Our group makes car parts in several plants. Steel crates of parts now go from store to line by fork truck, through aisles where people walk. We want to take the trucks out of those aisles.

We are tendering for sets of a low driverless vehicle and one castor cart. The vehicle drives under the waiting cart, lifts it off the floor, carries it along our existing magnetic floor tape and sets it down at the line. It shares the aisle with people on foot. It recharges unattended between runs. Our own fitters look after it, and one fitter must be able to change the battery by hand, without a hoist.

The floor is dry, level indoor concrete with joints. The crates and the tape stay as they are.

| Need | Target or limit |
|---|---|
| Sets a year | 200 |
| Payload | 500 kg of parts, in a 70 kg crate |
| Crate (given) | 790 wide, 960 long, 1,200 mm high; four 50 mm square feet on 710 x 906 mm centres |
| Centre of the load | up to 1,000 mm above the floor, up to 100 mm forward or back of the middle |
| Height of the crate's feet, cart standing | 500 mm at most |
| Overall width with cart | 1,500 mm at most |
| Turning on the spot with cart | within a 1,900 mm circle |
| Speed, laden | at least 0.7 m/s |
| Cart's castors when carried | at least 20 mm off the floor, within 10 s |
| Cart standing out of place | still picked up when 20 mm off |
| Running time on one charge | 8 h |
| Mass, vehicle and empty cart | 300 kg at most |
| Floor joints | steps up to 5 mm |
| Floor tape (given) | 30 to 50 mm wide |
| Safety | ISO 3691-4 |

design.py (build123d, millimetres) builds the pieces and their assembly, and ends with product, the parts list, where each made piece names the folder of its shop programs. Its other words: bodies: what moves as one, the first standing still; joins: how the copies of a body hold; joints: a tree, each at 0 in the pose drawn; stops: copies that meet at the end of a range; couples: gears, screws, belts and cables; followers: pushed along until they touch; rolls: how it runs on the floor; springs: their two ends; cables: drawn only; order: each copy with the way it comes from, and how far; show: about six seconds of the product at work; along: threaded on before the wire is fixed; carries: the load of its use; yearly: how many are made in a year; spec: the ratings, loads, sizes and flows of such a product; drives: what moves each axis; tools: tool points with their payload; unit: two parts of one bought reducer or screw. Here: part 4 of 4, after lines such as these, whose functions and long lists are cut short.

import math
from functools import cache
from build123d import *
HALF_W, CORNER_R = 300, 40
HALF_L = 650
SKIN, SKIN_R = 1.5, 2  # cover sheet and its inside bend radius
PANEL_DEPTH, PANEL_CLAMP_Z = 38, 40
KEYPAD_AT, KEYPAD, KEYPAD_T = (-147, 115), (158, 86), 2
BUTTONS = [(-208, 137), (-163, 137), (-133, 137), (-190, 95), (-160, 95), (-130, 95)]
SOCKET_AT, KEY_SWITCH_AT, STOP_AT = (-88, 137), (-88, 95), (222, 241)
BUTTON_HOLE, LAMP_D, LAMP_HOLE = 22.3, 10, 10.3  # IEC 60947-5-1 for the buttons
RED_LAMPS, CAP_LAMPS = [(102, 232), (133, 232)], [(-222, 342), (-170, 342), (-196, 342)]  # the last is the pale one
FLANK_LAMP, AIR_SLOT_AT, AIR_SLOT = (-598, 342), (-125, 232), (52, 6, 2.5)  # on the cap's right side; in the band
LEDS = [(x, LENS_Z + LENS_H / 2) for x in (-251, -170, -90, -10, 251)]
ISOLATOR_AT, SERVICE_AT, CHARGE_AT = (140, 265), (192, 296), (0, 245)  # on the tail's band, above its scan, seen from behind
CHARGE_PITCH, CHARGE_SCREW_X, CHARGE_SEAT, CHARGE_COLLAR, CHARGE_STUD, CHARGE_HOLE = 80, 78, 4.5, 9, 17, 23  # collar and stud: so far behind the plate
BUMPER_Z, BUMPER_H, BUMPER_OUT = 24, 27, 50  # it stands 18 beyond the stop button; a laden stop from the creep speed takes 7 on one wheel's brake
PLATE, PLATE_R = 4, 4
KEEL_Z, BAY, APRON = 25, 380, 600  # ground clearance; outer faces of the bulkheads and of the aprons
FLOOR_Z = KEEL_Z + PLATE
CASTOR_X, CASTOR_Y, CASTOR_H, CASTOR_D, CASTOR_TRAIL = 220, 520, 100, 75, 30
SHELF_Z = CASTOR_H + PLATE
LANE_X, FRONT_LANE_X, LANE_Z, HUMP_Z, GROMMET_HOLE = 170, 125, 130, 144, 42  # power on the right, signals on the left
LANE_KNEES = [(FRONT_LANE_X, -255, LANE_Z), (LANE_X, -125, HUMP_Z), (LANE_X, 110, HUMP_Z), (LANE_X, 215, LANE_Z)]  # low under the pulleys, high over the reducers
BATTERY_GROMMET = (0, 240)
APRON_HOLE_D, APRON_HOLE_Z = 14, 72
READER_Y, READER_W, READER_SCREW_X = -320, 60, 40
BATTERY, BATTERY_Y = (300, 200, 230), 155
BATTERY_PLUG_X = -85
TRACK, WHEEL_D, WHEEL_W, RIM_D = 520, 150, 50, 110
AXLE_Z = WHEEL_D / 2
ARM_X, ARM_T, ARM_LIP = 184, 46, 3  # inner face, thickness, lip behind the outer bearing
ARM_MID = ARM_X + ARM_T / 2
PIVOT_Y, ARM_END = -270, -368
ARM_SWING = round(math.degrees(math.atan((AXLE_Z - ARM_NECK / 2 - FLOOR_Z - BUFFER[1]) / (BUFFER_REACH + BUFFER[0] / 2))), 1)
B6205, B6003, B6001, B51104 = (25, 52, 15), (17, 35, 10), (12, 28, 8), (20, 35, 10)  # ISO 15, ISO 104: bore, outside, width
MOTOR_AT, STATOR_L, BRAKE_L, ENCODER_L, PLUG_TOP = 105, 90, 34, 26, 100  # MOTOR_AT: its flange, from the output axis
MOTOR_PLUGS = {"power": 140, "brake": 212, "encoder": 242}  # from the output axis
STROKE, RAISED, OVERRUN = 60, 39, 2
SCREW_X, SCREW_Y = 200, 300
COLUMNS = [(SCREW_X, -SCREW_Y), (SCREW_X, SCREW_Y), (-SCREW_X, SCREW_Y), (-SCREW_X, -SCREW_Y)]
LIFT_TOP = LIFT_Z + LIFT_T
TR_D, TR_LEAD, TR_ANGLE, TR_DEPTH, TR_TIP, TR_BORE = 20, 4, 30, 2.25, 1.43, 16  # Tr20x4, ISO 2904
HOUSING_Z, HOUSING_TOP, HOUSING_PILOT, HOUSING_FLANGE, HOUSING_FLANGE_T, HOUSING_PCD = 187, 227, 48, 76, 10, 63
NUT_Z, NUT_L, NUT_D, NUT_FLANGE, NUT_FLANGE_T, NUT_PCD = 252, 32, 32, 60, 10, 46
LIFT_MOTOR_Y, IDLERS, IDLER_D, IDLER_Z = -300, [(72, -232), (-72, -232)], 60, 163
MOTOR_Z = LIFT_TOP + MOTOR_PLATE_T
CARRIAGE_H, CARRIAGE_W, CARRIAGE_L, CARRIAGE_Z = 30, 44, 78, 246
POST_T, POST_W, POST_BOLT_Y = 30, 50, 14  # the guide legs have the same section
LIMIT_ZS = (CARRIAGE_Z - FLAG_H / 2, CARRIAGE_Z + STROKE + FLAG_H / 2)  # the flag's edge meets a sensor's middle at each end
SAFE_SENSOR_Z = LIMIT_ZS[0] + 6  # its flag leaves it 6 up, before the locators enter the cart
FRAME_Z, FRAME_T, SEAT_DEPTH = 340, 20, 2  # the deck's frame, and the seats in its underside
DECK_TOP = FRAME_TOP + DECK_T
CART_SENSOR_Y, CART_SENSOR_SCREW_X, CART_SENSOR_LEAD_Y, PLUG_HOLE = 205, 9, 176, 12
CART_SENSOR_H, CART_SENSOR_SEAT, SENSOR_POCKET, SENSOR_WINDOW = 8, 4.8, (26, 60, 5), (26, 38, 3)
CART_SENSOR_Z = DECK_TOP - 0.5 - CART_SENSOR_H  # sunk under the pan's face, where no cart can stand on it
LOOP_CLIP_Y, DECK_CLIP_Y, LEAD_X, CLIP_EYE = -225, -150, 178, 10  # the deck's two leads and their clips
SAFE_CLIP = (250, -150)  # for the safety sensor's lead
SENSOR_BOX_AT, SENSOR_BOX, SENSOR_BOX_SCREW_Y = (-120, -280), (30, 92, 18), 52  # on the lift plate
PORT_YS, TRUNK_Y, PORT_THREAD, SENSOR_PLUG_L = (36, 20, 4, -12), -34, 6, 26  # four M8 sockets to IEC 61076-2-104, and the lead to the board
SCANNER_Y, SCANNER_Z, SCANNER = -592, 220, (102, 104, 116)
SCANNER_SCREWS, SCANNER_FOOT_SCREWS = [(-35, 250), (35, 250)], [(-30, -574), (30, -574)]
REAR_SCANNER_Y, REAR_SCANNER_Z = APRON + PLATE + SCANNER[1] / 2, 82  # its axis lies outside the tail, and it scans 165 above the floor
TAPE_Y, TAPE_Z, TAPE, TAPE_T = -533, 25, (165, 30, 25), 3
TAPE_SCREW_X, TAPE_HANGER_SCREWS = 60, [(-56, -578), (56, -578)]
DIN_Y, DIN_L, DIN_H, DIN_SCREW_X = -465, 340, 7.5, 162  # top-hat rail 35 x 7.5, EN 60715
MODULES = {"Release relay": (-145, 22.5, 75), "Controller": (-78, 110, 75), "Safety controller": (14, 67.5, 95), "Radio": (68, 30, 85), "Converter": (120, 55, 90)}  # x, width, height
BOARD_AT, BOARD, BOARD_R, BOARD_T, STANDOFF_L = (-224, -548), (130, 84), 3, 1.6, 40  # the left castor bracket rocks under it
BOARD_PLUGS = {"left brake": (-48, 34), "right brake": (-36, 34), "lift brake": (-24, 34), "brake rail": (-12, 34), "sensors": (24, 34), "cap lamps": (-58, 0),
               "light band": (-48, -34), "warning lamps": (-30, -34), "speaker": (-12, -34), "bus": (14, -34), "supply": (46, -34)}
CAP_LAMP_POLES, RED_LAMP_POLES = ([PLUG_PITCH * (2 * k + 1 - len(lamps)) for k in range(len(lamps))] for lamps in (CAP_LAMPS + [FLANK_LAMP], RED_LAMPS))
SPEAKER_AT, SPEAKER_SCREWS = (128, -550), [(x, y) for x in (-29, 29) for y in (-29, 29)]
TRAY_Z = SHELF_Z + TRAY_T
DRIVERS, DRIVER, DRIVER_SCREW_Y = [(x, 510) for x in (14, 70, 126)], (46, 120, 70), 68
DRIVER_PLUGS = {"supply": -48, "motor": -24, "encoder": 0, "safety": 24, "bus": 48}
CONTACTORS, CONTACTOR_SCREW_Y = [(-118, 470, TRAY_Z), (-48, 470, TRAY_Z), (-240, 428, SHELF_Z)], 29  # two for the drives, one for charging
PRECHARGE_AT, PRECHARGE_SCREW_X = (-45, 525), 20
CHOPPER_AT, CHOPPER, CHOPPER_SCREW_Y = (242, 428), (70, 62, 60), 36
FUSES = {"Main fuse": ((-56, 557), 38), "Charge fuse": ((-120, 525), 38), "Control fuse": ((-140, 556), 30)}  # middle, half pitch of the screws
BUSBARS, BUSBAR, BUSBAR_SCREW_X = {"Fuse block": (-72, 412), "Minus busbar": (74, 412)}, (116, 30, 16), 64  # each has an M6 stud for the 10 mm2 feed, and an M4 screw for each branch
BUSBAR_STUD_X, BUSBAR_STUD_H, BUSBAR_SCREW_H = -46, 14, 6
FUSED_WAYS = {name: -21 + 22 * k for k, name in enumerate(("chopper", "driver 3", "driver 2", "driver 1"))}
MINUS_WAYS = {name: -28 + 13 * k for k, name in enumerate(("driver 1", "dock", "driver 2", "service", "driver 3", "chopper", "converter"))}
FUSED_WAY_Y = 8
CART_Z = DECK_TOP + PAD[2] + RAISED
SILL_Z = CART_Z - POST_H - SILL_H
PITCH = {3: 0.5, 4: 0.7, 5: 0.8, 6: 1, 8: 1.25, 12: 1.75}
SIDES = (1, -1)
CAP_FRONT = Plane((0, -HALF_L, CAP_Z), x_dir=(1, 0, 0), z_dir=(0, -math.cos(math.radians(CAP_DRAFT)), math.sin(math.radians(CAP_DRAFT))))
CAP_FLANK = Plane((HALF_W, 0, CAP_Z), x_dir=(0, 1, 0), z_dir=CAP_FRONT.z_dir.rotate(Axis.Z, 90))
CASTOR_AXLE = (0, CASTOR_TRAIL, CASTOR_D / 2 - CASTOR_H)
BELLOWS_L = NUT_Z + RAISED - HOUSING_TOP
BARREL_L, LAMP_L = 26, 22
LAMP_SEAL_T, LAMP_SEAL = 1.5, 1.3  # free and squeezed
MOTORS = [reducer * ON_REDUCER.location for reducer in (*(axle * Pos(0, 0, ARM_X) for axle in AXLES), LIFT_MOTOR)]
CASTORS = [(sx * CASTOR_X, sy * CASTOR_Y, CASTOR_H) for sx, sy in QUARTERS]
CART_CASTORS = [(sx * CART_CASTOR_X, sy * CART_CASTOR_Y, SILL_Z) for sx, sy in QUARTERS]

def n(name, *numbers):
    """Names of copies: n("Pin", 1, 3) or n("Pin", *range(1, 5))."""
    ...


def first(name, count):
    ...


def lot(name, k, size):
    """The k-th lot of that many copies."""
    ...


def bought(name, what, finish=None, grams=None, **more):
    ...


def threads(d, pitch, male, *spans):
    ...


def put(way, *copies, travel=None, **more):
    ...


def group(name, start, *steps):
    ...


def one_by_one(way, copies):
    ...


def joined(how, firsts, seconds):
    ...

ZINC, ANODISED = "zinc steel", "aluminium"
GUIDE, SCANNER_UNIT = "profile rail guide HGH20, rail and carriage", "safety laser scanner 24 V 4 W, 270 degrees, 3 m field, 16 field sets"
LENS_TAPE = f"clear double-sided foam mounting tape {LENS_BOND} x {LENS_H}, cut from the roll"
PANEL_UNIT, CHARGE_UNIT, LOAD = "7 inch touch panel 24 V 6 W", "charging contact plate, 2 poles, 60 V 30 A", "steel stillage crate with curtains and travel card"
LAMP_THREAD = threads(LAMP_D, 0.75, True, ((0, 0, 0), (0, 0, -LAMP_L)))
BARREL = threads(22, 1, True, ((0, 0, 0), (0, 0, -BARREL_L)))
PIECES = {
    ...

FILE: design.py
    **bought("DIN rail", "top-hat rail 35 x 7.5, EN 60715", ZINC, 100), **bought("Speaker", "voice alarm speaker 24 V 3 W", "black plastic", 130),
    **bought("Board standoff", "brass standoff M3 x 40, male and female", "brass", 8, threads=threads(3, PITCH[3], True, ((0, 0, 0), (0, 0, -PLATE))) + threads(3, PITCH[3], False, ((0, 0, STANDOFF_L), (0, 0, STANDOFF_L - 7)))),
    **bought("Safety scanner", SCANNER_UNIT, "#e6cf3c paint", 650, threads=threads(5, PITCH[5], False, *[((x, SCANNER[1] / 2, z - SCANNER_Z), (x, SCANNER[1] / 2 - 10, z - SCANNER_Z)) for x, z in SCANNER_SCREWS])),
    **bought("Scanner window", SCANNER_UNIT, "#14120e plastic", 150),
    **bought("Tape sensor", "magnetic tape sensor 24 V 1 W, 1 mm, CAN", "black plastic", 250, threads=threads(4, PITCH[4], False, *[((s * TAPE_SCREW_X, 0, TAPE[2]), (s * TAPE_SCREW_X, 0, TAPE[2] - 10)) for s in SIDES])),
    **bought("Tag reader", "RFID reader 24 V 2 W, RS-485", "#2e5f8a plastic", 150),
    **bought("Lift limit sensor", "inductive sensor 24 V, 40 x 26 x 10, range 4 mm, lead with M8 plug", "#e07b1a plastic", 30), **bought("Cart sensor", "flat inductive sensor 24 V, 32 x 20 x 8, flush, range 7 mm, lead with M8 plug", "#e07b1a plastic", 15),
    **bought("Deck safety sensor", "inductive safety sensor 24 V, 40 x 26 x 10, range 4 mm, two OSSD outputs, PL d, lead with open ends", "#f2c500 plastic", 45),
    **bought("Sensor box", "passive distributor box 24 V, four M8 sockets of 3 poles, lead of 6 cores", "black plastic", 90,
             threads=threads(8, 1, False, *[((0, y, SENSOR_BOX[2]), (0, y, SENSOR_BOX[2] - PORT_THREAD - 2)) for y in PORT_YS])),
    **bought("Sensor plug", "M8 plug of 3 poles, moulded on its sensor's lead", "black plastic", 5, threads=threads(8, 1, True, ((0, 0, 0), (0, 0, -PORT_THREAD)))),
    **bought("Touch panel", PANEL_UNIT, "#85858f plastic", 620), **bought("Touch glass", PANEL_UNIT, "#aab6e8 plastic", 80), **bought("Panel clamp", "mounting clip for the touch panel", "black plastic", 4),
    **bought("Push button", "push button 22 mm, stainless, 24 V", "stainless steel", 25, threads=BARREL), **bought("Key switch", "key switch 22 mm, 1 NO and 2 NC contacts, 24 V", "black plastic", 30, threads=BARREL),
    **bought("Pendant socket", "panel socket 22 mm, 8 poles, with cap", "black plastic", 25, threads=BARREL),
    **bought("Emergency stop button", "emergency stop 22 mm, latching, one piece with 3 NC contacts, 24 V 3 A", "#c8374d plastic", 55, threads=BARREL),
    **bought("Isolator handle", "rotary handle 22 mm for the isolator", "#c8281e plastic", 45, threads=BARREL), **bought("Isolator", "clip-on isolator switch 60 V 63 A", "#4a4c50 plastic", 160),
    **bought("Ring nut", "plastic ring nut M22x1", "black plastic", 2, threads=threads(22, 1, False, ((0, 0, 0), (0, 0, 6)))),
    **bought("Warning lamp", "panel LED lamp 10 mm, red, 24 V 0.3 W", "#c8374d plastic", 4, threads=LAMP_THREAD), **bought("Status lamp", "panel LED lamp 10 mm, smoked, 24 V 0.3 W", "#3a3a3a plastic", 4, threads=LAMP_THREAD),
    **bought("Ready lamp", "panel LED lamp 10 mm, clear, 24 V 0.3 W", "#b9bcbd plastic", 4, threads=LAMP_THREAD),
    **bought("Lamp seal", "flat rubber seal 10 x 14 x 1.5", "black rubber", 0.1, material="rubber NBR"), **bought("Lamp nut", "plastic ring nut M10x0.75", "black plastic", 0.3, threads=threads(LAMP_D, 0.75, False, ((0, 0, 0), (0, 0, 4)))),
    **bought("LED module", "self-adhesive LED module, blue, 24 V 0.5 W", "white plastic", 3),
    **bought("Long tape", LENS_TAPE, "clear", 8, material="foam"), **bought("Short tape", LENS_TAPE, "clear", 2, material="foam"),
    **bought("Service socket", "charging socket 22 mm, 60 V 30 A, two touch-proof poles and two pilot contacts, with cap", "black plastic", 35, threads=BARREL),
    **bought("Charging plate", CHARGE_UNIT, "black plastic", 140), **bought("Charging contact", CHARGE_UNIT, "copper", 110),
    **bought("Crate", LOAD, "#dcded5 paint", 70000, prop=True), **bought("Travel card", LOAD, "#f6f3fa paint", 10, prop=True), **bought("Crate curtain", LOAD, "#dcc3b2 plastic", 600, prop=True),
    **{name: {"bought": size} for size, names in {
        "ISO4762 M3x5": ["Liner screw"], "ISO4762 M3x6": ["Board screw"], "ISO4762 M3x10": ["Cart sensor screw"], "ISO4762 M3x16": ["Limit sensor screw"],
        "ISO4762 M4x6": ["DIN rail screw"], "ISO4762 M4x8": ["Reader screw", "Speaker screw", "Gear screw", "Hanger screw, thread lock", "Bracket screw", "Sensor box screw"],
        "ISO4762 M4x10": ["Tape sensor screw", "Tray screw"], "ISO4762 M4x12": ["Flag screw"],
        "ISO4762 M5x10": ["Strap screw, thread lock", "Scanner plate screw, thread lock"],
        "ISO4762 M5x12": ["Scanner screw", "Charging plate screw"], "ISO4762 M5x16": ["Sleeve screw", "Rail screw", "Motor screw", "Bumper screw"], "ISO4762 M5x25": ["Carriage screw"],
        "ISO4762 M6x12": ["Pulley screw, thread lock"], "ISO4762 M6x16": ["Housing screw", "Tension screw"], "ISO4762 M6x35": ["Locator screw"],
        "ISO4762 M8x16": ["Lift plate screw, thread lock", "Lift gearmotor screw, thread lock", "Cart castor screw, thread lock"],
        "ISO4762 M8x20": ["Castor screw", "Front castor screw, thread lock", "Post screw, thread lock"], "ISO4762 M8x25": ["Deck screw, thread lock"],
        "ISO4762 M8x35": ["Rocker screw, thread lock"], "ISO4762 M8x50": ["Gearmotor screw"], "ISO4762 M8x70": ["Block screw, thread lock"], "ISO4762 M12x55": ["Idler screw"],
        "ISO7380 M4x6": ["Cover screw"], "ISO7380 M4x8": ["Roof screw"], "ISO7380 M6x10": ["Buffer screw, thread lock"], "ISO7380 M8x16": ["Stop screw, thread lock"],
        "ISO4035 M20x1.5": ["Wheel nut, thread lock"], "ISO4032 M12": ["Idler nut, thread lock"], "ISO7040 M8": ["Castor nut"], "ISO4026 M6x12": ["Pin set screw, thread lock"],
        "ISO7089 M6": ["Tension washer"], "ISO7089 M8": ["Lift plate washer", "Deck washer"], "ISO7089 M20": ["Wheel washer"], "ISO2338 6x16": ["Block dowel"],
    }.items() for name in names},
}

HANDS = {1: "right", 2: "left"}
FOUR = range(1, 5)
FRONT_CASTOR = {1: 1, 2: 4}  # the castor that each arm carries
INPUTS = {"right": "Drive input-1", "left": "Drive input-2", "lift": "Lift input-1"}
CART_FRAME = [*first("Cart end tube", 2), *first("Cart side tube", 2), *first("Cart runner", 4), *first("Cart catch tube", 2), *first("Cart post", 8),
              *first("Long sill", 4), *first("Short sill", 4), *first("Castor pad", 4), "Cart tray-1", *first("Crate seat", 4), *first("Foot stop", 4)]
CRATE = ["Crate-1", "Travel card-1", *first("Crate curtain", 2)]


def on_pulley(k):
    return [f"{name}-{k}" for name in ("Pulley", "Pulley key", "Pulley flange", "Pulley screw, thread lock")]


BODIES = {
    "frame": ["Tub-1"],
    **{f"{hand} arm": [*(f"{name}-{k}" for name in ("Wheel arm", "Drive reducer", "Servo stator", "Servo brake", "Servo encoder", "Castor bracket")), *lot("Motor screw", k, 4),
                       f"Castor plate-{FRONT_CASTOR[k]}", *lot("Front castor screw, thread lock", k, 4), *lot("Rocker screw, thread lock", k, 4),
                       *lot("Pivot bush", k, 2), *lot("Axle bearing outer ring", k, 2), *lot("Gearmotor screw", k, 4)] for k, hand in HANDS.items()},
    **{f"{hand} wheel": [*(f"{name}-{k}" for name in ("Axle", "Drive output", "Stub key", "Wheel key", "Wheel spacer", "Wheel hub", "Tyre", "Wheel washer", "Wheel nut, thread lock")), *lot("Axle bearing inner ring", k, 2)] for k, hand in HANDS.items()},
    "deck": ["Deck pan-1", "Deck frame-1", *first("Deck washer", 12), *first("Deck screw, thread lock", 12), *first("Deck pad", 4), *first("Locator", 4), *first("Locator screw", 4),
             *first("Cart sensor", 2), *first("Cart sensor screw", 4), *n("Cable clip", 3, 4, 5, 6), *first("Grease nipple", 4),
             *first("Lift nut", 4), *first("Lift sleeve", 4), *first("Sleeve screw", 16), *first("Guide carriage", 2), *first("Guide leg", 2), *first("Carriage screw", 8), *first("Sensor flag", 2), *first("Flag screw", 4)],
    **{f"screw {k}": [f"Lift screw-{k}", f"Thrust bearing shaft ring-{k}", f"Bearing spacer-{k}", f"Stop washer-{k}", f"Stop screw, thread lock-{k}", *n("Screw bearing inner ring", k, k + 4), *on_pulley(k)] for k in FOUR},
    "lift pulley": ["Lift output-1", *on_pulley(5)],
    **{f"{name} rotor": [f"Servo rotor-{k}", f"Motor key-{k}", shaft] for k, (name, shaft) in enumerate(INPUTS.items(), 1)},
    **{f"idler {k}": [f"Idler-{k}", *n("Idler bearing outer ring", k, k + 2)] for k in HANDS},
    "cart": [*CART_FRAME, *first("Cart castor plate", 4), *first("Cart castor screw, thread lock", 16), *CRATE],
    **{f"{name.lower()} {part} {k}": [f"{name} {part}-{k}"] for name in ("Castor", "Cart castor") for part in ("fork", "wheel") for k in FOUR},
}

X, Y, Z = (1, 0, 0), (0, 1, 0), (0, 0, 1)
LEFT, AHEAD, BELOW = (-1, 0, 0), (0, -1, 0), (0, 0, -1)
CART_DROP = SILL_Z - CASTOR_H


def hinge(name, parent, child, at, axis, **more):
    return {"name": name, "type": "hinge", "on": parent, "moves": child, "at": list(at), "axis": list(axis), **more}


JOINTS = [
    *(hinge(f"{hand} suspension", "frame", f"{hand} arm", (s * ARM_MID, PIVOT_Y, AXLE_Z), X, range=[-ARM_SWING, ARM_SWING]) for s, hand in zip(SIDES, HANDS.values())),
    *(hinge(f"{hand} wheel", f"{hand} arm", f"{hand} wheel", (s * TRACK / 2, 0, AXLE_Z), X) for s, hand in zip(SIDES, HANDS.values())),
    # sensors end the lift's range; 2 mm further the nuts meet the screws' collars or stop washers
    {"name": "lift", "type": "slide", "on": "frame", "moves": "deck", "at": [0, 0, CARRIAGE_Z + RAISED], "axis": Z, "range": [-RAISED, STROKE - RAISED]},
    *(hinge(f"screw {k}", "frame", f"screw {k}", (*at, LIFT_TOP), Z) for k, at in zip(FOUR, COLUMNS)),
    hinge("lift pulley", "frame", "lift pulley", (0, LIFT_MOTOR_Y, MOTOR_Z), Z),
    *(hinge(f"{name} rotor", parent, f"{name} rotor", motor.position, Y) for name, parent, motor in zip(INPUTS, ("right arm", "left arm", "frame"), MOTORS)),
    *(hinge(f"idler {k}", "frame", f"idler {k}", (*at, IDLER_Z + B6001[2]), Z) for k, at in zip(HANDS, IDLERS)),
    {"name": "cart", "type": "slide", "on": "frame", "moves": "cart", "at": [0, 0, CART_Z], "axis": Z, "range": [-CART_DROP, STROKE - RAISED], "loose": True},
    *(joint for name, parents, places in (("castor", ("right arm", "frame", "frame", "left arm"), CASTORS), ("cart castor", 4 * ["cart"], CART_CASTORS))
      for k, parent, at in zip(FOUR, parents, places) for joint in (
        hinge(f"{name} swivel {k}", parent, f"{name} fork {k}", (at[0], at[1], at[2] - 12), Z),
        hinge(f"{name} wheel {k}", f"{name} fork {k}", f"{name} wheel {k}", Vector(*at) + Vector(*CASTOR_AXLE), X))),
]

JOINS = [
    # chassis and cart: MIG fillet welds, stitched on thin sheet
    *([wall, plate, "weld"] for wall in first("Side wall", 2) for plate in ("Tub-1", "Front shelf-1", "Rear shelf-1")),
    *(["Tub-1", plate, "weld"] for plate in ("Front shelf-1", "Rear shelf-1", *first("Ledge", 4), *first("Battery stop", 4))),
    *(["Tub-1", plate, "weld"] for plate in first("Pivot pad", 2) + first("Cable rest", 4) + first("Tall rest", 4)),
    *joined("weld", first("Pivot pad", 2), first("Side wall", 2)), ["Dock bracket-1", "Rear shelf-1", "weld"],
    *([gusset, plate, "weld"] for k, ledge in zip(HANDS, (1, 4)) for gusset in lot("Gusset", k, 2) for plate in (f"Side wall-{k}", f"Pivot pad-{k}", f"Ledge-{ledge}")),
    *joined("weld", first("Ledge", 4), n("Side wall", 1, 1, 2, 2)),
    *([end, member, "weld"] for end in first("Cart end tube", 2) for member in first("Cart side tube", 2) + first("Cart runner", 4) + ["Cart tray-1"]),
    *([catch, runner, "weld"] for catch in first("Cart catch tube", 2) for runner in first("Cart runner", 2)),
    *joined("weld", first("Cart post", 8), n("Cart end tube", 1, 1, 2, 2, 2, 2, 1, 1)), *joined("weld", first("Cart post", 8), n("Short sill", 1, 1, 2, 2, 4, 4, 3, 3)),
    *([a, b, "weld"] for k in HANDS for a in lot("Long sill", k, 2) for b in lot("Short sill", k, 2) + lot("Castor pad", k, 2)),
    *joined("press", first("Pivot bush", 4), n("Wheel arm", 1, 1, 2, 2)), *joined("press", first("Block dowel", 4), n("Pivot block", 1, 1, 2, 2)),
    *joined("press", first("Axle bearing inner ring", 4), n("Axle", 1, 1, 2, 2)), *joined("overmould", first("Tyre", 2), first("Wheel hub", 2)),
    *joined("press", first("Screw bearing inner ring", 8), 2 * first("Lift screw", 4)), *joined("press", first("Screw bearing outer ring", 8), 2 * first("Screw housing", 4)),
    *joined("press", first("Thrust bearing shaft ring", 4), first("Lift screw", 4)), *joined("press", first("Idler bearing outer ring", 4), 2 * first("Idler", 2)),
    ["Strap pad-1", "Battery strap-1", "glue"],
    *joined("snap", first("Apron grommet", 2), ["Front shelf-1", "Rear shelf-1"]),
    *joined("snap", first("Grommet", 6), 6 * ["Tub-1"]), *joined("snap", first("Pin clip", 4), n("Pivot pin", 1, 1, 2, 2)),
    *joined("glue", ["Safety bumper-1", "Tail bumper-1"], first("Bumper rail", 2)), *joined("glue", first("Deck pad", 4), 4 * ["Deck pan-1"]),
    *([part, "Front fascia-1", "glue"] for part in ("Long tape-1", "Short tape-1", *first("LED module", 5))),
    *joined("glue", ["Long lens-1", "Short lens-1"], ["Long tape-1", "Short tape-1"]),
    *([f"{name}-1", "DIN rail-1", "snap"] for name in MODULES), *joined("clamp", first("Panel clamp", 4), 4 * ["Touch panel-1"]),
    ["Isolator-1", "Isolator handle-1", "clamp"],
    *joined("linked", first("Cable tie", 8), first("Cable rest", 4) + first("Tall rest", 4)), *joined("glue", first("Cable clip", 7), 2 * ["Lift plate-1"] + 4 * ["Deck frame-1"] + ["Lift plate-1"]),
    *joined("weld", first("Crate seat", 4) + first("Foot stop", 4), 4 * ["Cart tray-1"] + first("Crate seat", 4)),
    *(["Crate-1", seat, "rests"] for seat in first("Crate seat", 4)),
]


def bearing(name, k):
    return [f"{name} bearing inner ring-{k}", f"{name} bearing outer ring-{k}"]


def motor_steps(k, way):
    return [put(way, f"@servo {k}"), put(way, *lot("Motor screw", k, 4), travel=200)]


def drive_steps(k):
    """One wheel unit, built on the bench, lowered into the tub and pushed forward under the ledge; its wheel goes on through the arch."""
    out, inward = (X, LEFT) if k == 1 else (LEFT, X)
    return [
        group(f"axle {k}", f"Axle-{k}", put(inward, *bearing("Axle", 2 * k - 1)), put(out, *bearing("Axle", 2 * k)), put(Y, f"Stub key-{k}")),
        group(f"wheel {k}", f"Wheel hub-{k}", put(out, f"Tyre-{k}")),  # the tyre isn't pushed on: it leaves the mould on its hub
        group(f"block {k}", f"Pivot block-{k}", put(BELOW, *lot("Block dowel", k, 2))),
        group(f"gearmotor {k}", [f"Drive {part}-{k}" for part in ("reducer", "input", "output")], *motor_steps(k, AHEAD)),
        group(f"drive {k}", f"Wheel arm-{k}", put(inward, f"Pivot bush-{2 * k - 1}"), put(out, f"Pivot bush-{2 * k}"),
              put(BELOW, f"@block {k}"), put(out, f"Pivot pin-{k}"), put(Z, *lot("Pin clip", k, 2)), put(Z, f"Pin set screw, thread lock-{k}"),
              put(inward, f"@axle {k}"), put(inward, f"@gearmotor {k}"), put(out, *lot("Gearmotor screw", k, 4)),
              put(out, f"Wheel spacer-{k}"), put(Y, f"Wheel key-{k}")),
        put(Z, *lot("Rocker buffer", k, 2)), put(BELOW, *lot("Buffer screw, thread lock", k, 2)),
        {"put": [f"@drive {k}"], "path": [[0, 0, 80], [0, 31, 0], [0, 0, 320]]}, put(Z, *lot("Block screw, thread lock", k, 4), travel=100),
        *one_by_one(out, [f"@wheel {k}", f"Wheel washer-{k}", f"Wheel nut, thread lock-{k}"]),
        {"put": [f"Castor bracket-{k}"], "path": [[0, 0, 6], [0, -400, 0]]}, put(Z, *lot("Rocker screw, thread lock", k, 4)),
    ]


def column_groups(k):
    return [
        group(f"column {k}", f"Lift screw-{k}", put(BELOW, f"Thrust bearing housing ring-{k}", f"Thrust bearing shaft ring-{k}"), put(BELOW, f"Screw housing-{k}"),
              put(BELOW, *bearing("Screw", k)), put(BELOW, f"Bearing spacer-{k}"), put(BELOW, *bearing("Screw", k + 4)), put(X, f"Pulley key-{k}")),
        group(f"nut {k}", f"Lift nut-{k}", put(Z, f"Lift sleeve-{k}"), put(BELOW, *lot("Sleeve screw", k, 4)), put(LEFT if k < 3 else X, f"Grease nipple-{k}", travel=60)),
    ]


def guide_groups(k):
    inward = LEFT if k == 1 else X
    way, fitted, screws, flag = (AHEAD, ["Deck safety sensor-1"], n("Limit sensor screw", 5, 6), 2) if k == 1 else (Y, first("Lift limit sensor", 2), first("Limit sensor screw", 4), 1)
    sensors = [put(way, *fitted), put(way, *screws), put(way, f"Sensor flag-{flag}"), put(way, *lot("Flag screw", flag, 2))]
    return [
        group(f"guide {k}", f"Rail post-{k}", put(inward, f"Guide rail-{k}"), put(inward, *lot("Rail screw", k, 3)), put(Z, f"Guide carriage-{k}"),
              put(inward, f"Guide leg-{k}"), put(inward, *lot("Carriage screw", k, 4)), *sensors),
        group(f"idler {k}", f"Idler-{k}", put(BELOW, *bearing("Idler", k)), put(BELOW, *bearing("Idler", k + 2))),
    ]


def tape_steps(k, out):
    """Tape sensor of the nose (1) or the tail (2)."""
    return [
        put(out, f"Apron grommet-{k}"),
        group(f"tape {k}", f"Tape hanger-{k}", put(BELOW, f"Tape sensor-{k}"), put(Z, *lot("Tape sensor screw", k, 2))), put(BELOW, f"@tape {k}"), put(BELOW, *lot("Hanger screw, thread lock", k, 2)),
    ]


def bumper_steps(k, foam, out, inward):
    return [group(f"bumper {k}", f"Bumper rail-{k}", put(out, foam)), put(out, f"@bumper {k}"), put(inward, *lot("Bumper screw", k, 4))]


def castor_steps(name, screws):
    return [*(put(BELOW, f"{name} plate-{k}", f"{name} fork-{k}", f"{name} wheel-{k}") for k in FOUR), put(BELOW, *screws)]


ORDER = [
    {"put": ["Tub-1"]}, put(Z, *first("Battery stop", 4), *first("Pivot pad", 2), *first("Cable rest", 4), *first("Tall rest", 4)),
    put(X, "Side wall-1"), put(LEFT, "Side wall-2"), put(AHEAD, "Front shelf-1"), put(Y, "Rear shelf-1"), put(Y, "Dock bracket-1"), put(Z, *first("Gusset", 4)), put(Z, *first("Ledge", 4)),
    put(AHEAD, *lot("Grommet", 1, 3)), put(Y, *lot("Grommet", 2, 3)), *tape_steps(1, AHEAD), *tape_steps(2, Y),
    put(Z, "Tag reader-1"), put(Z, *first("Reader screw", 2)),
    *(group(f"servo {k}", [f"Servo {part}-{k}" for part in ("stator", "rotor", "brake", "encoder")], put(way, f"Motor key-{k}")) for k, way in enumerate((LEFT, X, Z), 1)),
    *drive_steps(1), *drive_steps(2), *castor_steps("Castor", first("Castor screw", 8) + first("Front castor screw, thread lock", 8)),
    {"put": first("Castor nut", 8), "path": [[0, 0, 100], [0, 300, 0]]},

    *(step for k in FOUR for step in column_groups(k)), *guide_groups(1), *guide_groups(2),
    group("lift motor", ["Lift reducer-1", "Lift input-1", "Lift output-1"], *motor_steps(3, Y), put(BELOW, "Motor plate-1"), put(BELOW, *first("Lift gearmotor screw, thread lock", 4)), put(AHEAD, "Pulley key-5")),
    group("lift", "Lift plate-1", *one_by_one(Z, [f"@column {k}" for k in FOUR]), put(Z, *first("Housing screw", 16)),
          put(Z, "@lift motor"), put(Z, *first("Tension washer", 4)), put(Z, *first("Tension screw", 4)), put(BELOW, *first("Pulley", 5)),
          put(BELOW, *first("Idler spacer", 2)), put(BELOW, "@idler 1"), put(BELOW, "@idler 2"), put(BELOW, *first("Idler screw", 2)), put(Z, *first("Idler nut, thread lock", 2)),
          put(Z, *first("Bellows", 4)), *(put(Z, f"@nut {k}", travel=90, lead=TR_LEAD, at=[*at, NUT_Z]) for k, at in zip(FOUR, COLUMNS)),
          put(Z, *first("Stop washer", 4)), put(Z, *first("Stop screw, thread lock", 4)), put(Z, *n("Cable clip", 1, 2, 7)),
          put(BELOW, "Lift belt-1"), put(BELOW, *first("Pulley flange", 5)), put(BELOW, *first("Pulley screw, thread lock", 5)),
          put(Z, "@guide 1"), put(Z, "@guide 2"), put(BELOW, *first("Post screw, thread lock", 4)),
          put(Z, "Sensor box-1"), put(Z, *first("Sensor box screw", 2)), put(Z, *n("Sensor plug", 1, 2))),
    {"put": first("Cable tie", 8), "in_place": "tied"}, put(Z, "@lift"), put(Z, *first("Lift plate washer", 12)), put(Z, *first("Lift plate screw, thread lock", 12)),
    put(Z, "Battery-1"), group("strap", "Battery strap-1", put(BELOW, "Strap pad-1")), put(Z, "@strap"), put(Z, *first("Strap screw, thread lock", 4)),

    group("tray", "Power tray-1", put(Z, *first("Servo driver", 3), *first("Contactor", 2), "Precharge resistor-1", *(f"{name}-1" for name in (*FUSES, *BUSBARS))), put(Z, *first("Gear screw", 22))),
    put(Z, "@tray"), put(Z, *first("Tray screw", 4)), {"put": ["Contactor-3", "Brake chopper-1"], "path": [[0, 0, 30], [0, 300, 0]]}, {"put": n("Gear screw", 23, 24, 25, 26), "path": [[0, 0, 80], [0, 300, 0]]},
    group("rear scanner", ["Safety scanner-2", "Scanner window-2"], put(AHEAD, "Scanner plate-1"), put(AHEAD, *lot("Scanner screw", 2, 2))), put(Y, "@rear scanner"), put(Y, *first("Scanner plate screw, thread lock", 4)),
    group("controls", "DIN rail-1", put(Z, *(f"{name}-1" for name in MODULES))), put(Z, "@controls"), put(Z, *first("DIN rail screw", 2)),
    put(Z, *first("Board standoff", 4), "Speaker-1", "Scanner bracket-1"), put(Z, "Interface board-1"), put(Z, *first("Board screw", 4), *first("Speaker screw", 4), *first("Bracket screw", 2)),
    put(Z, "Slot liner-1"), put(LEFT, *lot("Liner screw", 1, 2)), put(X, *lot("Liner screw", 2, 2)), put(AHEAD, "Safety scanner-1", "Scanner window-1"), put(Y, *first("Scanner screw", 2)),

    group("front fascia", "Front fascia-1", put(AHEAD, "Long tape-1", "Short tape-1"), put(AHEAD, "Long lens-1", "Short lens-1", "Control plate-1"), put(AHEAD, "Touch panel-1", "Touch glass-1"),
          *({"put": lot("Panel clamp", k, 2), "path": [[5 * s, 0, 0], [0, 300, 0]]} for k, s in zip(HANDS, SIDES)), put(Y, *first("LED module", 5)),
          put(AHEAD, *first("Push button", 6), "Pendant socket-1", "Key switch-1"), put(Y, *first("Ring nut", 8))),
    group("front band", "Front band-1", put(AHEAD, *lot("Lamp seal", 1, 2)), put(AHEAD, "Emergency stop button-1", *first("Warning lamp", 2)), put(Y, "Ring nut-9", *lot("Lamp nut", 1, 2))),
    group("rear band", "Rear band-1", put(Y, "Emergency stop button-2", "Isolator handle-1", "Service socket-1"), put(AHEAD, *n("Ring nut", 10, 11, 12)), put(AHEAD, "Isolator-1")),
    group("front cap", "Front cap-1", *(step for face, lamps, numbers in ((CAP_FLANK, ["Status lamp-1"], [3]), (CAP_FRONT, [*n("Status lamp", 2, 3), "Ready lamp-1"], [4, 5, 6])) for step in (
        put(face.z_dir, *n("Lamp seal", *numbers)), put(face.z_dir, *lamps), {"put": n("Lamp nut", *numbers), "path": [list(face.z_dir * -LAMP_L), [0, 0, -60]]}))),
    *one_by_one(AHEAD, ["@front fascia", "@front band"]), *one_by_one(Y, ["Rear fascia-1", "@rear band"]), put(X, "Side cover-1"), put(LEFT, "Side cover-2"),
    put(Y, "Charging plate-1", *first("Charging contact", 2)), put(Y, *first("Charging plate screw", 2)),
    put(X, *lot("Cover screw", 1, 22)), put(LEFT, *lot("Cover screw", 2, 22)), put(Z, "@front cap"), put(Z, "Rear cap-1"), put(Z, *first("Roof screw", 8)),
    *bumper_steps(1, "Safety bumper-1", AHEAD, Y), *bumper_steps(2, "Tail bumper-1", Y, AHEAD),

    group("deck frame", "Deck frame-1", put(Z, *first("Cart sensor", 2)), put(Z, *first("Cart sensor screw", 4)), put(BELOW, *n("Cable clip", 3, 4, 5, 6))),
    put(Z, "@deck frame"), put(Z, *first("Deck washer", 12)), put(Z, *first("Deck screw, thread lock", 12)), put(Z, *n("Sensor plug", 3, 4), travel=60),
    group("deck pan", "Deck pan-1", put(Z, *first("Deck pad", 4))), put(Z, "@deck pan"), put(Z, *first("Locator", 4)), put(Z, *first("Locator screw", 4)),

    *(group(f"sills {k}", f"Long sill-{2 * k - 1}", put(LEFT, *lot("Castor pad", k, 2)), put(LEFT, f"Long sill-{2 * k}"), put(AHEAD, f"Short sill-{2 * k - 1}"), put(Y, f"Short sill-{2 * k}"),
            put(Z, *lot("Cart post", k, 4))) for k in HANDS),
    group("cart", "Cart end tube-1", put(Y, *first("Cart runner", 4)), put(Z, *first("Cart catch tube", 2)), put(Y, "Cart end tube-2"), put(X, "Cart side tube-1"), put(LEFT, "Cart side tube-2"),
          put(BELOW, "@sills 1"), put(BELOW, "@sills 2"), put(Z, "Cart tray-1"), put(Z, *first("Crate seat", 4)), put(Z, *first("Foot stop", 4)), *castor_steps("Cart castor", first("Cart castor screw, thread lock", 16))),
    put(Z, "@cart"), put(Z, *CRATE),
]


def cable(d, colour, *corners):
    """Straight runs between the corners, bent at 3.3 diameters; a corner (body, x, y, z) lies on that body, the others on the frame."""
    bodies = [c[0] if len(c) == 4 else "frame" for c in corners]
    spots = [Vector(*c[-3:]) for c in corners]
    ways = [(b - a).normalized() for a, b in zip(spots, spots[1:])]
    through = [(bodies[0], spots[0], ways[0])]
    for body, spot, before, after in zip(bodies[1:], spots[1:], ways, ways[1:]):
        reach = 3.3 * d * math.tan(math.radians(before.get_angle(after)) / 2)
        through += [(body, spot - before * reach, before), (body, spot + after * reach, after)]
    through.append((bodies[-1], spots[-1], ways[-1]))
    return {"d": d, "finish": colour, "through": [[body, [round(v, 2) for v in spot], [round(v, 4) for v in way]] for body, spot, way in through]}


def arch(a, b, z):
    """Up out of one plug, across at height z, down into the other."""
    return [a, (*a[:2], z), (*b[:2], z), b]


def lane(side, across, up, start, end):
    """Along the cable lane of one side, from y = start to y = end; across and up pick one of its nine places."""
    def at(y):
        within = min(max(y, LANE_KNEES[0][1]), LANE_KNEES[-1][1])
        a, b = next((Vector(*a), Vector(*b)) for a, b in zip(LANE_KNEES, LANE_KNEES[1:]) if within <= b[1])
        middle = a + (b - a) * ((within - a.Y) / (b.Y - a.Y))
        return (side * (middle.X + 9 * across), y, middle.Z + 9 * up)

    return [at(y) for y in sorted([start, end, *(y for _, y, _ in LANE_KNEES if min(start, end) < y < max(start, end))], reverse=start > end)]


def rise(plug, z, *onward):
    """Up out of a plug to height z, and on."""
    return [plug, (*plug[:2], z), *onward]


def drop(z, plug, *onward):
    return [(*plug[:2], z), plug, *onward]


def from_tail(z, side, across, up, end):
    """Down into a lane from height z; the lower places are entered further from the bulkhead."""
    return drop(z, *lane(side, across, up, BAY + 42 - 12 * up, end))


def from_nose(z, side, across, up, end):
    return drop(z, *lane(side, across, up, -BAY - 26 + 9 * up, end))


def trunk(nose_z, side, across, up, tail_z):
    """The whole length of a lane."""
    return from_nose(nose_z, side, across, up, 0)[:-1] + from_tail(tail_z, side, across, up, 0)[-2::-1]


def on_module(name, x, row):
    """A plug of a rail module; row -1 looks to the nose."""
    middle, _, height = MODULES[name]
    return (middle + x, DIN_Y + 35 * row, SHELF_Z + height - 4)


def on_safety(x, row):
    return on_module("Safety controller", x, row)


def on_relay(x, row):
    return on_module("Release relay", x, row)


def on_driver(k, plug, x=0, y=0):
    return (DRIVERS[k][0] + x, DRIVERS[k][1] + DRIVER_PLUGS[plug] + y, TRAY_Z + DRIVER[2] + 10)


def on_contactor(k, x, y=0):
    return tuple(Vector(*CONTACTORS[k]) + Vector(x, y, 58 if y < -10 else 62))


def on_fuse(name, side):
    (x, y), half = FUSES[f"{name} fuse"]
    return (x + side * (half - 16), y, TRAY_Z + 30)


def on_stud(name):
    x, y = BUSBARS[name]
    return (x + BUSBAR_STUD_X, y, TRAY_Z + BUSBAR[2] + BUSBAR_STUD_H)


def on_plus(way):
    x, y = BUSBARS["Fuse block"]
    return (x + FUSED_WAYS[way], y + FUSED_WAY_Y, TRAY_Z + BUSBAR[2] + BUSBAR_SCREW_H)


def on_minus(way):
    x, y = BUSBARS["Minus busbar"]
    return (x + MINUS_WAYS[way], y, TRAY_Z + BUSBAR[2] + BUSBAR_SCREW_H)


def on_isolator(x, depth):
    return (x - ISOLATOR_AT[0], HALF_L - depth, ISOLATOR_AT[1] - 28)


def on_board(name, across=0, along=0):
    x, y = BOARD_PLUGS[name]
    return (BOARD_AT[0] + x + across, BOARD_AT[1] + y + along, SHELF_Z + STANDOFF_L + BOARD_T + 1)


def on_sensor_plug(k):
    return (SENSOR_BOX_AT[0], SENSOR_BOX_AT[1] + PORT_YS[k], LIFT_TOP + SENSOR_BOX[2] + SENSOR_PLUG_L)


def from_button(at, y, z, aside=0):
    """Back from a device of the keypad to y, and up to z."""
    x, low = at[0] + aside, at[1]
    return [(x, BARREL_L - HALF_L - KEYPAD_T, low), (x, y, low), (x, y, z)]


def to_wheel_motor(side, plug, z):
    x, y = side * (ARM_X - PLUG_TOP + 7), -MOTOR_PLUGS[plug]
    return [(x, y, z), ("right arm" if side > 0 else "left arm", x, y, AXLE_Z + 11)]


def to_lift_motor(plug, enter, z, side, across, up):
    """Along a lane, up beside the lift motor, and across to its plug."""
    y, top = LIFT_MOTOR_Y + MOTOR_PLUGS[plug], MOTOR_Z + PLUG_TOP - 7
    run = enter(z, side, across, up, y)
    return [*run, (run[-1][0], y, top), (11 * side, y, top)]


def from_battery(x, across, up, out=35):
    plug_y, plug_z, z = BATTERY_Y + 95, FLOOR_Z + BATTERY[2] + 9, BATTERY_GROMMET[1] + up
    return [(BATTERY_PLUG_X + x, plug_y, plug_z), (BATTERY_PLUG_X + x, plug_y + 25, plug_z), (across, BAY - 35, z), (across, BAY + out, z)]


def to_charge_contact(side):
    return [(side * CHARGE_PITCH / 2, y, CHARGE_AT[1]) for y in (598, HALF_L - CHARGE_STUD)]


def to_service_socket(start, across, up):
    """Up from that spot, across the tail, and into one pole."""
    z = SERVICE_AT[1] + up
    return rise(start, z, *[(across - SERVICE_AT[0], y, z) for y in (565, HALF_L - BARREL_L)])


def through_nose(across, up):
    """Out of the bay through the middle grommet."""
    return [(across, y, BATTERY_GROMMET[1] + up) for y in (22 - BAY, -BAY - 14)]


def from_cart_sensor(side):
    """Down through the deck's frame, and under it to the clip above the loop."""
    x, y, z, low = side * SCREW_X, side * CART_SENSOR_LEAD_Y, CART_SENSOR_Z + RAISED + CART_SENSOR_H / 2, FRAME_Z + RAISED - CLIP_EYE
    forward = [(LEAD_X, 140, low), (LEAD_X, -185, low), (x, -185, low)] if side > 0 else []
    return [("deck", *spot) for spot in [(x, side * (CART_SENSOR_Y - 16), z), (x, y, z), (x, y, low), *forward, (x, DECK_CLIP_Y + 20, low)]]


def deck_loop(side):
    """A loop that flexes as the deck moves, down to the clip on the lift plate."""
    x, low = side * SCREW_X, LIFT_TOP + CLIP_EYE
    return [(x, -50, (FRAME_Z + RAISED + LIFT_TOP) / 2), (x, -190, low), (x, LOOP_CLIP_Y - 22, low), *rise((160 * side, LOOP_CLIP_Y - 22, low), 260)]


RED, BLUE, ORANGE, GREEN, GREY, YELLOW, VIOLET = (f"{colour} plastic" for colour in ("#b3231b", "#1d3f8f", "#e2711d", "#2f7d3b", "#6f7377", "#e3c11c", "#5b3a8c"))
LED_BACK, LAMP_END, STOP_BACK, BUMPER_TOP = SKIN + 6 - HALF_L, LAMP_L - LAMP_SEAL - HALF_L, BARREL_L - HALF_L, BUMPER_Z + BUMPER_H
TAPE_LEAD = [(0, TAPE_Y - TAPE[1] / 2, 37), (0, -565, 37), (0, -582, APRON_HOLE_Z), (0, -622, APRON_HOLE_Z)]
REAR_SCANNER_LEAD = [(x, 632, REAR_SCANNER_Z + 30) for x in (-SCANNER[0] / 2, -72)]
CHOPPER_PLUS, CHOPPER_MINUS, THERMOSTAT = ((CHOPPER_AT[0] - 24, CHOPPER_AT[1] + y, SHELF_Z + CHOPPER[2] + 10) for y in (5, -5, -22))
PRECHARGE_ENDS = [(PRECHARGE_AT[0] + x, PRECHARGE_AT[1], TRAY_Z + 16) for x in (-10, 10)]
SENSOR_GLAND, SENSOR_LEAD_X = (SENSOR_BOX_AT[0], SENSOR_BOX_AT[1] + TRUNK_Y, LIFT_TOP + SENSOR_BOX[2] + 8), 246

# Rails:
#   48 V, 50 A: battery - main fuse - isolator - contactor 1 - contactor 2 - fuse block, and minus busbar - battery; 10 mm2, with ring lugs on studs.
#       Contactor 2 closes 0.5 s after contactor 1, when the resistor across it has charged the drivers.
#   48 V, 25 A, three times: fuse block - one driver - minus busbar; 4 mm2, one core to a pole. Each motor draws 10 A, 30 A for 3 s at peak.
#   48 V, 15 A: fuse block - chopper - minus busbar; 2.5 mm2. It takes what a full battery refuses, 254 J in a stop; shorted, it draws 31 A and blows its fuse.
#   48 V, 20 A: charging contacts - contactor 3 - charge fuse - isolator, and back by the minus busbar; 4 mm2. The controller closes contactor 3 only in the dock, and reads the BMS over CAN.
#       The service socket lies on the battery's side of contactor 3: a hand charger wakes a flat battery there, with no 24 V on board. Its pilot contacts bar driving.
#   48 V, 3 A: isolator - control fuse - converter - minus busbar; 1.5 mm2. The chassis carries no current.
#   24 V, 5 A: converter, which limits its current - controller, safety controller, radio, interface board;
#       the controller feeds panel, pendant and sensors, the safety controller feeds the scanners, the deck's safety sensor and the drivers' logic.
#   5 V, 0.1 A: regulator on the interface board.
# Each motor and its encoder go to their own driver; the drivers, battery, tape sensors and controller share the CAN bus.
# The three brakes (0.3 A each), lamps, light band and speaker hang on the board's outputs; lift and cart sensors plug into the sensor box, whose lead goes to its inputs.
#   Each brake coil is clamped at 25 V, so that its current dies in 0.7 of its time constant.
# The safety controller reads both scanners, stop buttons, bumpers, the key switch and the deck's safety sensor in two channels; also the mirror contacts of the contactors
#   and of the release relay, the chopper's thermostat, and the wheels' speed from the drivers.
#   The controller asks it for a field (empty, laden, under a cart, in the dock), which it grants by direction and speed. Unless the deck is safely down, it grants only laden fields.
#   Under a cart the field is narrower, at 0.3 m/s at most. Where a field is shortened, as at the dock, the bumper protects, and it allows only the creep speed of 0.05 m/s:
#   0.1 s of delay and, on one wheel's brake alone, 2 mm of braking make a laden stop of 7 mm.
#   A warning field slows the vehicle. A protective field stops it, then takes torque and the brakes' rail away; it starts by itself 2 s after the field is clear.
#   A stop button, a bumper, the thermostat, the turned key or a release relay that has not dropped also opens contactors 1 and 2, until one button of the keypad resets them.
# To push a stranded vehicle, turn the key and hold the pendant's grip. The release relay has no other supply than this grip (from the vehicle's 24 V, or the pendant's own pack),
#   and its coil lies in series with the key and the stop buttons' third contacts. Let go, and the wheel brakes close, even with the key left turned or the relay stuck.
# The 48 V leads are single cores; the others are sheathed, with all the cores that their part needs.
CABLES = [
    # 48 V
    cable(7, RED, *from_battery(-15, -8, 4), *drop(244, on_fuse("Main", 1))),
    cable(7, BLUE, *from_battery(15, 8, 4, 4), *drop(244, on_stud("Minus busbar"))),
    cable(7, RED, *arch(on_fuse("Main", -1), on_isolator(14, 30), 170)),
    cable(7, RED, *arch(on_isolator(-14, 46), on_contactor(0, -11, -2), 206)),
    cable(7, RED, *arch(on_contactor(0, 11), on_contactor(1, -11, -2), 198)),
    cable(7, RED, *arch(on_contactor(1, 11, -2), on_stud("Fuse block"), 200)),
    *(cable(5, RED, *arch(on_plus(f"driver {k + 1}"), on_driver(k, "supply", -8), z)) for k, z in enumerate((208, 238, 214))),
    *(cable(5, BLUE, *arch(on_minus(f"driver {k + 1}"), on_driver(k, "supply", 8), 208)) for k in range(3)),
    cable(4, RED, *arch(on_plus("chopper"), CHOPPER_PLUS, 256)),
    cable(4, BLUE, *rise(on_minus("chopper"), 190, (150, 394, 190), (190, 394, 190)), *drop(190, CHOPPER_MINUS)),
    *(cable(3.5, RED, *arch(on_contactor(1, x, 4), end, 186)) for x, end in zip((-11, 11), PRECHARGE_ENDS)),
    cable(5, RED, *arch(on_isolator(-14, 24), on_fuse("Charge", -1), 160)),
    cable(5, RED, *arch(on_fuse("Charge", 1), on_contactor(2, 13, 2), 190)),
    cable(5, RED, *rise(on_contactor(2, -11), CHARGE_AT[1], (-100, 570, CHARGE_AT[1])), *to_charge_contact(-1)),
    cable(5, BLUE, *rise(on_minus("dock"), CHARGE_AT[1]), *to_charge_contact(1)),
    cable(5, RED, *to_service_socket(on_contactor(2, 9, -2), -5, 0)),
    cable(5, BLUE, *to_service_socket(on_minus("service"), 5, 0)),
    cable(3.5, RED, *arch(on_contactor(0, -11, 4), on_fuse("Control", -1), 184)),
    cable(3.5, RED, *rise(on_module("Converter", 4, 0.9), 208), *trunk(208, 1, -1, 1, 250), *drop(250, on_fuse("Control", 1))),
    cable(3.5, BLUE, *rise(on_module("Converter", 16, 0.9), 208), *trunk(208, 1, 0, 0, 192), *drop(192, on_minus("converter"))),
    # motors
    cable(8, ORANGE, *rise(on_driver(2, "motor", -10), 220), *from_tail(220, 1, 0, -1, 0)[:-1], (LANE_X, -MOTOR_PLUGS["power"], 135), *to_wheel_motor(1, "power", 135)),
    cable(8, ORANGE, *rise(on_driver(1, "motor"), 218), *from_tail(218, 1, -1, -1, -62), (-91, -62, 135), *to_wheel_motor(-1, "power", 135)),
    cable(8, ORANGE, *rise(on_driver(0, "motor", 8, 4), 270), *to_lift_motor("power", from_tail, 270, 1, 1, 1)),
    # encoders
    cable(5, GREEN, *rise(on_driver(2, "encoder"), 208), *from_tail(208, -1, -1, -1, -45), (55, -45, 120), (55, -200, 120), *to_wheel_motor(1, "encoder", 120)),
    cable(5, GREEN, *rise(on_driver(1, "encoder", 0, 4), 218), *from_tail(218, -1, 0, -1, -205), *to_wheel_motor(-1, "encoder", 126)),
    cable(5, GREEN, *rise(on_driver(0, "encoder"), 228), *to_lift_motor("encoder", from_tail, 228, -1, -1, 1)),
    # brakes
    cable(4, GREY, *rise(on_relay(7, 0.86), 190), *from_nose(190, -1, -1, -1, -345), (-60, -345, 121), (40, -212, 135), *to_wheel_motor(1, "brake", 135)),
    cable(4, GREY, *rise(on_relay(0, 0.92), 206), *from_nose(206, -1, 0, -1, -268), (-60, -268, 121), (-60, -212, 121), *to_wheel_motor(-1, "brake", 121)),
    cable(4, GREY, *rise(on_board("lift brake"), 168), (-175, -400, 168), (-134, -388, 168), *to_lift_motor("brake", from_nose, 168, -1, -1, 1)),
    cable(4, GREY, *arch(on_board("right brake"), on_relay(-7, 0.86), 194)),
    cable(4, GREY, *arch(on_board("left brake"), on_relay(-7, 1.12), 198)),
    cable(4, GREY, *from_button(KEY_SWITCH_AT, -604, 196, -2), *drop(196, on_relay(7, -0.88))),
    cable(4, GREY, *from_button(SOCKET_AT, -597, 190, -7), *drop(190, on_relay(0, -1.12))),
    # bus
    cable(5, VIOLET, *rise(on_module("Controller", 2, 1), 192), *trunk(192, -1, -1, 0, 224), *drop(224, on_driver(0, "bus", -12))),
    *(cable(5, VIOLET, *arch(on_driver(k, "bus", 10), on_driver(k + 1, "bus", -10), 207)) for k in (0, 1)),
    cable(4, VIOLET, *from_battery(0, 0, -8), *drop(232, on_driver(0, "bus"))),
    cable(4, "black rubber", *TAPE_LEAD, (0, -622, 122), (-70, -560, 122), (-70, -560, 196), *drop(196, on_module("Controller", 30, -1))),
    cable(4, "black rubber", *rise(on_module("Controller", -20, 0.9), 206), *trunk(206, -1, 0, 1, 222), *drop(222, (-82, 622, APRON_HOLE_Z)), *[(x, -y, z) for x, y, z in TAPE_LEAD[::-1]]),
    cable(4, "black rubber", *rise(on_module("Controller", 12, 1.1), 220), *from_nose(220, 1, -1, -1, READER_Y), *drop(121, (0, READER_Y, FLOOR_Z + 28))),
    cable(4, GREY, *rise(on_module("Controller", -12, 1), 244), *trunk(244, 1, 0, 1, 260), (-60, 440, 260), *drop(260, on_contactor(2, 0, -15))),
    cable(4, GREY, *rise(on_module("Controller", -30, 1), 262), *from_nose(262, 1, 1, 0, BAY), *to_service_socket(lane(1, 1, 0, BAY, BAY + 42)[-1], 0, 7)),
    # stop circuit
    cable(4, YELLOW, (STOP_AT[0], STOP_BACK, STOP_AT[1]), (STOP_AT[0], -540, STOP_AT[1]), *drop(STOP_AT[1], on_safety(20, -1))),
    cable(4, YELLOW, *rise(on_safety(-20, 1), 216), *trunk(216, -1, 1, 1, 232), (-STOP_AT[0], 480, 232), (-STOP_AT[0], 590, 232), (-STOP_AT[0], 604, STOP_AT[1]), (-STOP_AT[0], -STOP_BACK, STOP_AT[1])),
    cable(4, YELLOW, *rise((-58, -625, BUMPER_TOP), 254, (-58, -520, 254)), *drop(254, on_safety(-12, -1))),
    cable(4, YELLOW, *rise(on_safety(-4, 1), 232), *trunk(232, -1, 1, 0, 160), (-270, 500, 160), *drop(160, (-270, 615, BUMPER_TOP))),
    cable(5, YELLOW, (0, SCANNER_Y, SCANNER_Z), (0, SCANNER_Y, 183), (0, -518, 183), (0, -518, 252), *drop(252, on_safety(28, -0.9))),
    cable(5, YELLOW, *rise(on_safety(-12, 1), 226), *trunk(226, -1, 0, 0, 178), *[(x, y, 178) for x, y in ((-204, 424), (-204, 586), (-72, 586))], *drop(178, *REAR_SCANNER_LEAD[::-1])),
    cable(6, YELLOW, *rise(on_safety(4, 1), 238), *trunk(238, -1, 1, -1, 236), *drop(236, on_driver(0, "safety", -10))),
    *(cable(6, YELLOW, *arch(on_driver(k, "safety", 6), on_driver(k + 1, "safety", -6), 211)) for k in (0, 1)),
    cable(5, YELLOW, *rise(on_safety(20, 1), 214), *trunk(214, 1, -1, 0, 194), *drop(194, on_contactor(1, 3, -15))),
    cable(4, YELLOW, *arch(on_contactor(0, 0, -15), on_contactor(1, -3, -15), 182)),
    cable(4, YELLOW, *rise(on_safety(28, 0.86), 226), *trunk(226, 1, 1, -1, 200), *drop(200, THERMOSTAT)),
    cable(4, YELLOW, *rise(on_safety(-20, -1), 248, (-60, -528, 248)), *drop(248, on_board("brake rail"))),
    cable(4, YELLOW, *from_button(BUTTONS[-1], -604, 216), *drop(216, on_safety(-28, -1))),
    cable(4, YELLOW, *from_button(KEY_SWITCH_AT, -604, 230, 5), (-66, -518, 230), *drop(230, on_safety(-4, -1.12))),
    cable(5, YELLOW, *arch(on_relay(0, -0.88), on_safety(4, -0.85), 262)),
    cable(3, YELLOW, *[(SENSOR_LEAD_X, y, SAFE_SENSOR_Z) for y in (-POST_W / 2 - 10, -65)], *[(SAFE_CLIP[0], SAFE_CLIP[1] + y, LIFT_TOP + CLIP_EYE) for y in (30, -30)],
          (SAFE_CLIP[0], 22 - BAY, 236), *through_nose(8, 0), *drop(BATTERY_GROMMET[1], on_safety(12, 1))),
    cable(5, BLUE, *arch(on_module("Controller", 28, 1.12), on_safety(-28, 1.12), 212)),
    # 24 V and data in the nose
    cable(4, RED, *arch(on_module("Converter", -10, 0.9), on_module("Controller", 36, 0.9), 248)),
    cable(4, RED, *arch(on_module("Converter", -20, 1.1), on_safety(28, 1.1), 210)),
    cable(4, RED, *arch(on_module("Converter", -20, -1), on_module("Radio", 0, -1), 204)),
    cable(5, RED, *rise(on_module("Converter", 10, -1), 208, (60, -524, 208), (-100, -524, 208)), *drop(208, on_board("supply"))),
    cable(5, BLUE, *arch(on_module("Radio", -6, 0.85), on_module("Controller", 48, 0.9), 242)),
    cable(4, GREY, *arch(on_module("Controller", -50, -1), on_board("bus"), 202)),
    cable(6, GREY, *rise(on_module("Controller", 46, -1), 196, (0, -527, 196), (100, -527, 196), (100, -575, 196), (100, -575, 150), (100, PANEL_DEPTH - HALF_L, 150))),
    *(cable(4, GREY, *from_button(at, y, top), *drop(top, on_module("Controller", 9 * k - 40, -1)))
      for k, at in enumerate(sorted(BUTTONS[:-1] + [SOCKET_AT])) for y, top in [(-604, 214) if at[1] < KEYPAD_AT[1] else (-610, 220)]),
    # lamps and speaker
    cable(4, GREY, (LEDS[0][0] - 3, LED_BACK, LEDS[0][1]), *drop(LEDS[0][1], on_board("light band"))),
    *(cable(4, GREY, (a + 3, LED_BACK, z), (a + 3, y, z), (b - 3, y, z), (b - 3, LED_BACK, z)) for (a, z), (b, _) in zip(LEDS, LEDS[1:]) for y in [-608 if b > 0 else -618]),
    *(cable(4, GREY, (x, LAMP_END, z), (x, -590, z), (x, -530 + 5 * k, 236), (-172, -530 + 5 * k, 236), *drop(228 + 8 * k, on_board("warning lamps", -pole)))
      for k, ((x, z), pole) in enumerate(zip(RED_LAMPS, RED_LAMP_POLES))),
    *(cable(4, GREY, (x, LAMP_END + 1, z - 1), (x, -610, z - 1), (x, -561, 353), (x, -480, 353), (x, -480, 262), *drop(240 - pole, on_board("cap lamps", 0, pole)))
      for (x, z), pole in zip(sorted(CAP_LAMPS), CAP_LAMP_POLES[::-1])),
    cable(4, GREY, (HALF_W - LAMP_L + LAMP_SEAL - 1, FLANK_LAMP[0], FLANK_LAMP[1] - 1), (200, FLANK_LAMP[0], FLANK_LAMP[1] - 1), (200, -561, 353), (200, -482, 353), (200, -482, 320), (-150, -482, 320),
          (-150, -482, 262), *drop(262, on_board("cap lamps", 0, CAP_LAMP_POLES[0]))),
    cable(4, GREY, *rise((*SPEAKER_AT, SHELF_Z + 28), 162, (-120, SPEAKER_AT[1], 162)), *drop(162, on_board("speaker"))),
    # lift and cart sensors
    *(cable(3, "black rubber", (-SENSOR_LEAD_X, POST_W / 2 + 10, z), (-SENSOR_LEAD_X, 65, z), (-176 - 4 * k, 65, z), (-176 - 4 * k, -170, 260), *drop(260, on_sensor_plug(k))) for k, z in enumerate(LIMIT_ZS)),
    cable(3, "black rubber", *from_cart_sensor(-1), *deck_loop(-1), *drop(260, on_sensor_plug(2))),
    cable(3, "black rubber", *from_cart_sensor(1), *deck_loop(1), (120, 24 - BAY, 260), (-90, 24 - BAY, 260), *drop(260, on_sensor_plug(3))),
    cable(5, "black rubber", *rise(SENSOR_GLAND, 244, (-70, 22 - BAY, 244)), *through_nose(-6, 4), (-70, -420, 254), *drop(254, on_board("sensors"))),
]
product = {
    "name": "Lifting AGV with castor cart",
    "yearly": 200,
    "pieces": PIECES,
    "bodies": BODIES,
    "joins": JOINS,
    "joints": JOINTS,
    "stops": [{"joint": f"{hand} suspension", "at": s * ARM_SWING, "between": [f"Wheel arm-{k}", buffer]} for k, hand in HANDS.items() for s, buffer in zip(SIDES, lot("Rocker buffer", k, 2))],
    "couples": [
        *({"follows": f"screw {k}", "drive": "lift", "ratio": -360 / TR_LEAD, "between": [f"Lift screw-{k}", f"Lift nut-{k}"]} for k in FOUR),
        *({"follows": f"{hand} rotor", "drive": f"{hand} wheel", "ratio": 30 * s, "between": [INPUTS[hand], f"Drive output-{k}"], "unit": True} for s, (k, hand) in zip(SIDES, HANDS.items())),
        {"follows": "lift rotor", "drive": "lift pulley", "ratio": 20, "between": [INPUTS["lift"], "Lift output-1"], "unit": True},
        {"follows": "lift pulley", "drive": "screw 1", "between": ["Pulley-5", "Pulley-1"], "belt": "Lift belt-1"},
        *({"follows": f"idler {k}", "drive": "lift pulley", "between": [f"Idler-{k}", "Pulley-5"], "belt": "Lift belt-1", "crossed": True} for k in HANDS),
    ],
    "followers": [{"joint": "cart", "between": ["Cart runner-1", "Deck pad-1"], "toward": -1}],
    "springs": [
        # the bellows only follow the deck, and press too lightly to carry anything
        *({"copy": f"Bellows-{k}", "from": ["frame", [*at, HOUSING_TOP]], "to": ["deck", [*at, HOUSING_TOP + BELLOWS_L]]} for k, at in zip(FOUR, COLUMNS)),
    ],
    "rolls": {"along": AHEAD, "wheels": [*([f"{hand} wheel", f"Tyre-{k}"] for k, hand in HANDS.items()), *([f"castor wheel {k}", f"Castor wheel-{k}"] for k in FOUR)]},
    "drives": [
        # 1.27 N m x 30 x 0.85; the driver holds the peak to the reducer's rating, and the controller every change of speed to 1.3 m/s2
        *({"joint": f"{hand} wheel", "by": [f"Servo stator-{k}", f"Servo rotor-{k}"], "rated": 32, "peak": 80, "speed": 600, "brake": True} for k, hand in HANDS.items()),
        # 1.27 N m x 20 x 0.85 on screws of lead 4 and efficiency 0.3; the driver limits the peak
        {"joint": "lift", "by": ["Servo stator-3", "Servo rotor-3"], "rated": 9000, "peak": 12000, "speed": 10, "brake": True},
    ],
    "tools": [{"on": "Deck pan-1", "at": [0, 0, DECK_TOP + RAISED], "payload_kg": 500}],
    "carries": [{"on": first("Deck pad", 4), "newtons": 4900}],
    "cables": CABLES,
    "order": ORDER,
    "show": [
        {"move": {"lift": -RAISED}, "seconds": 0.8}, {"light": True, "seconds": 0.3}, {"move": {"lift": STROKE - RAISED}, "seconds": 1.5},
        {"move": {"roll": 900}, "seconds": 2.2}, {"move": {"lift": -RAISED}, "seconds": 1.4},
    ],
    "spec": {"grams": 225000, "volts": 48, "watts": 220, "run_hours": 8},
}
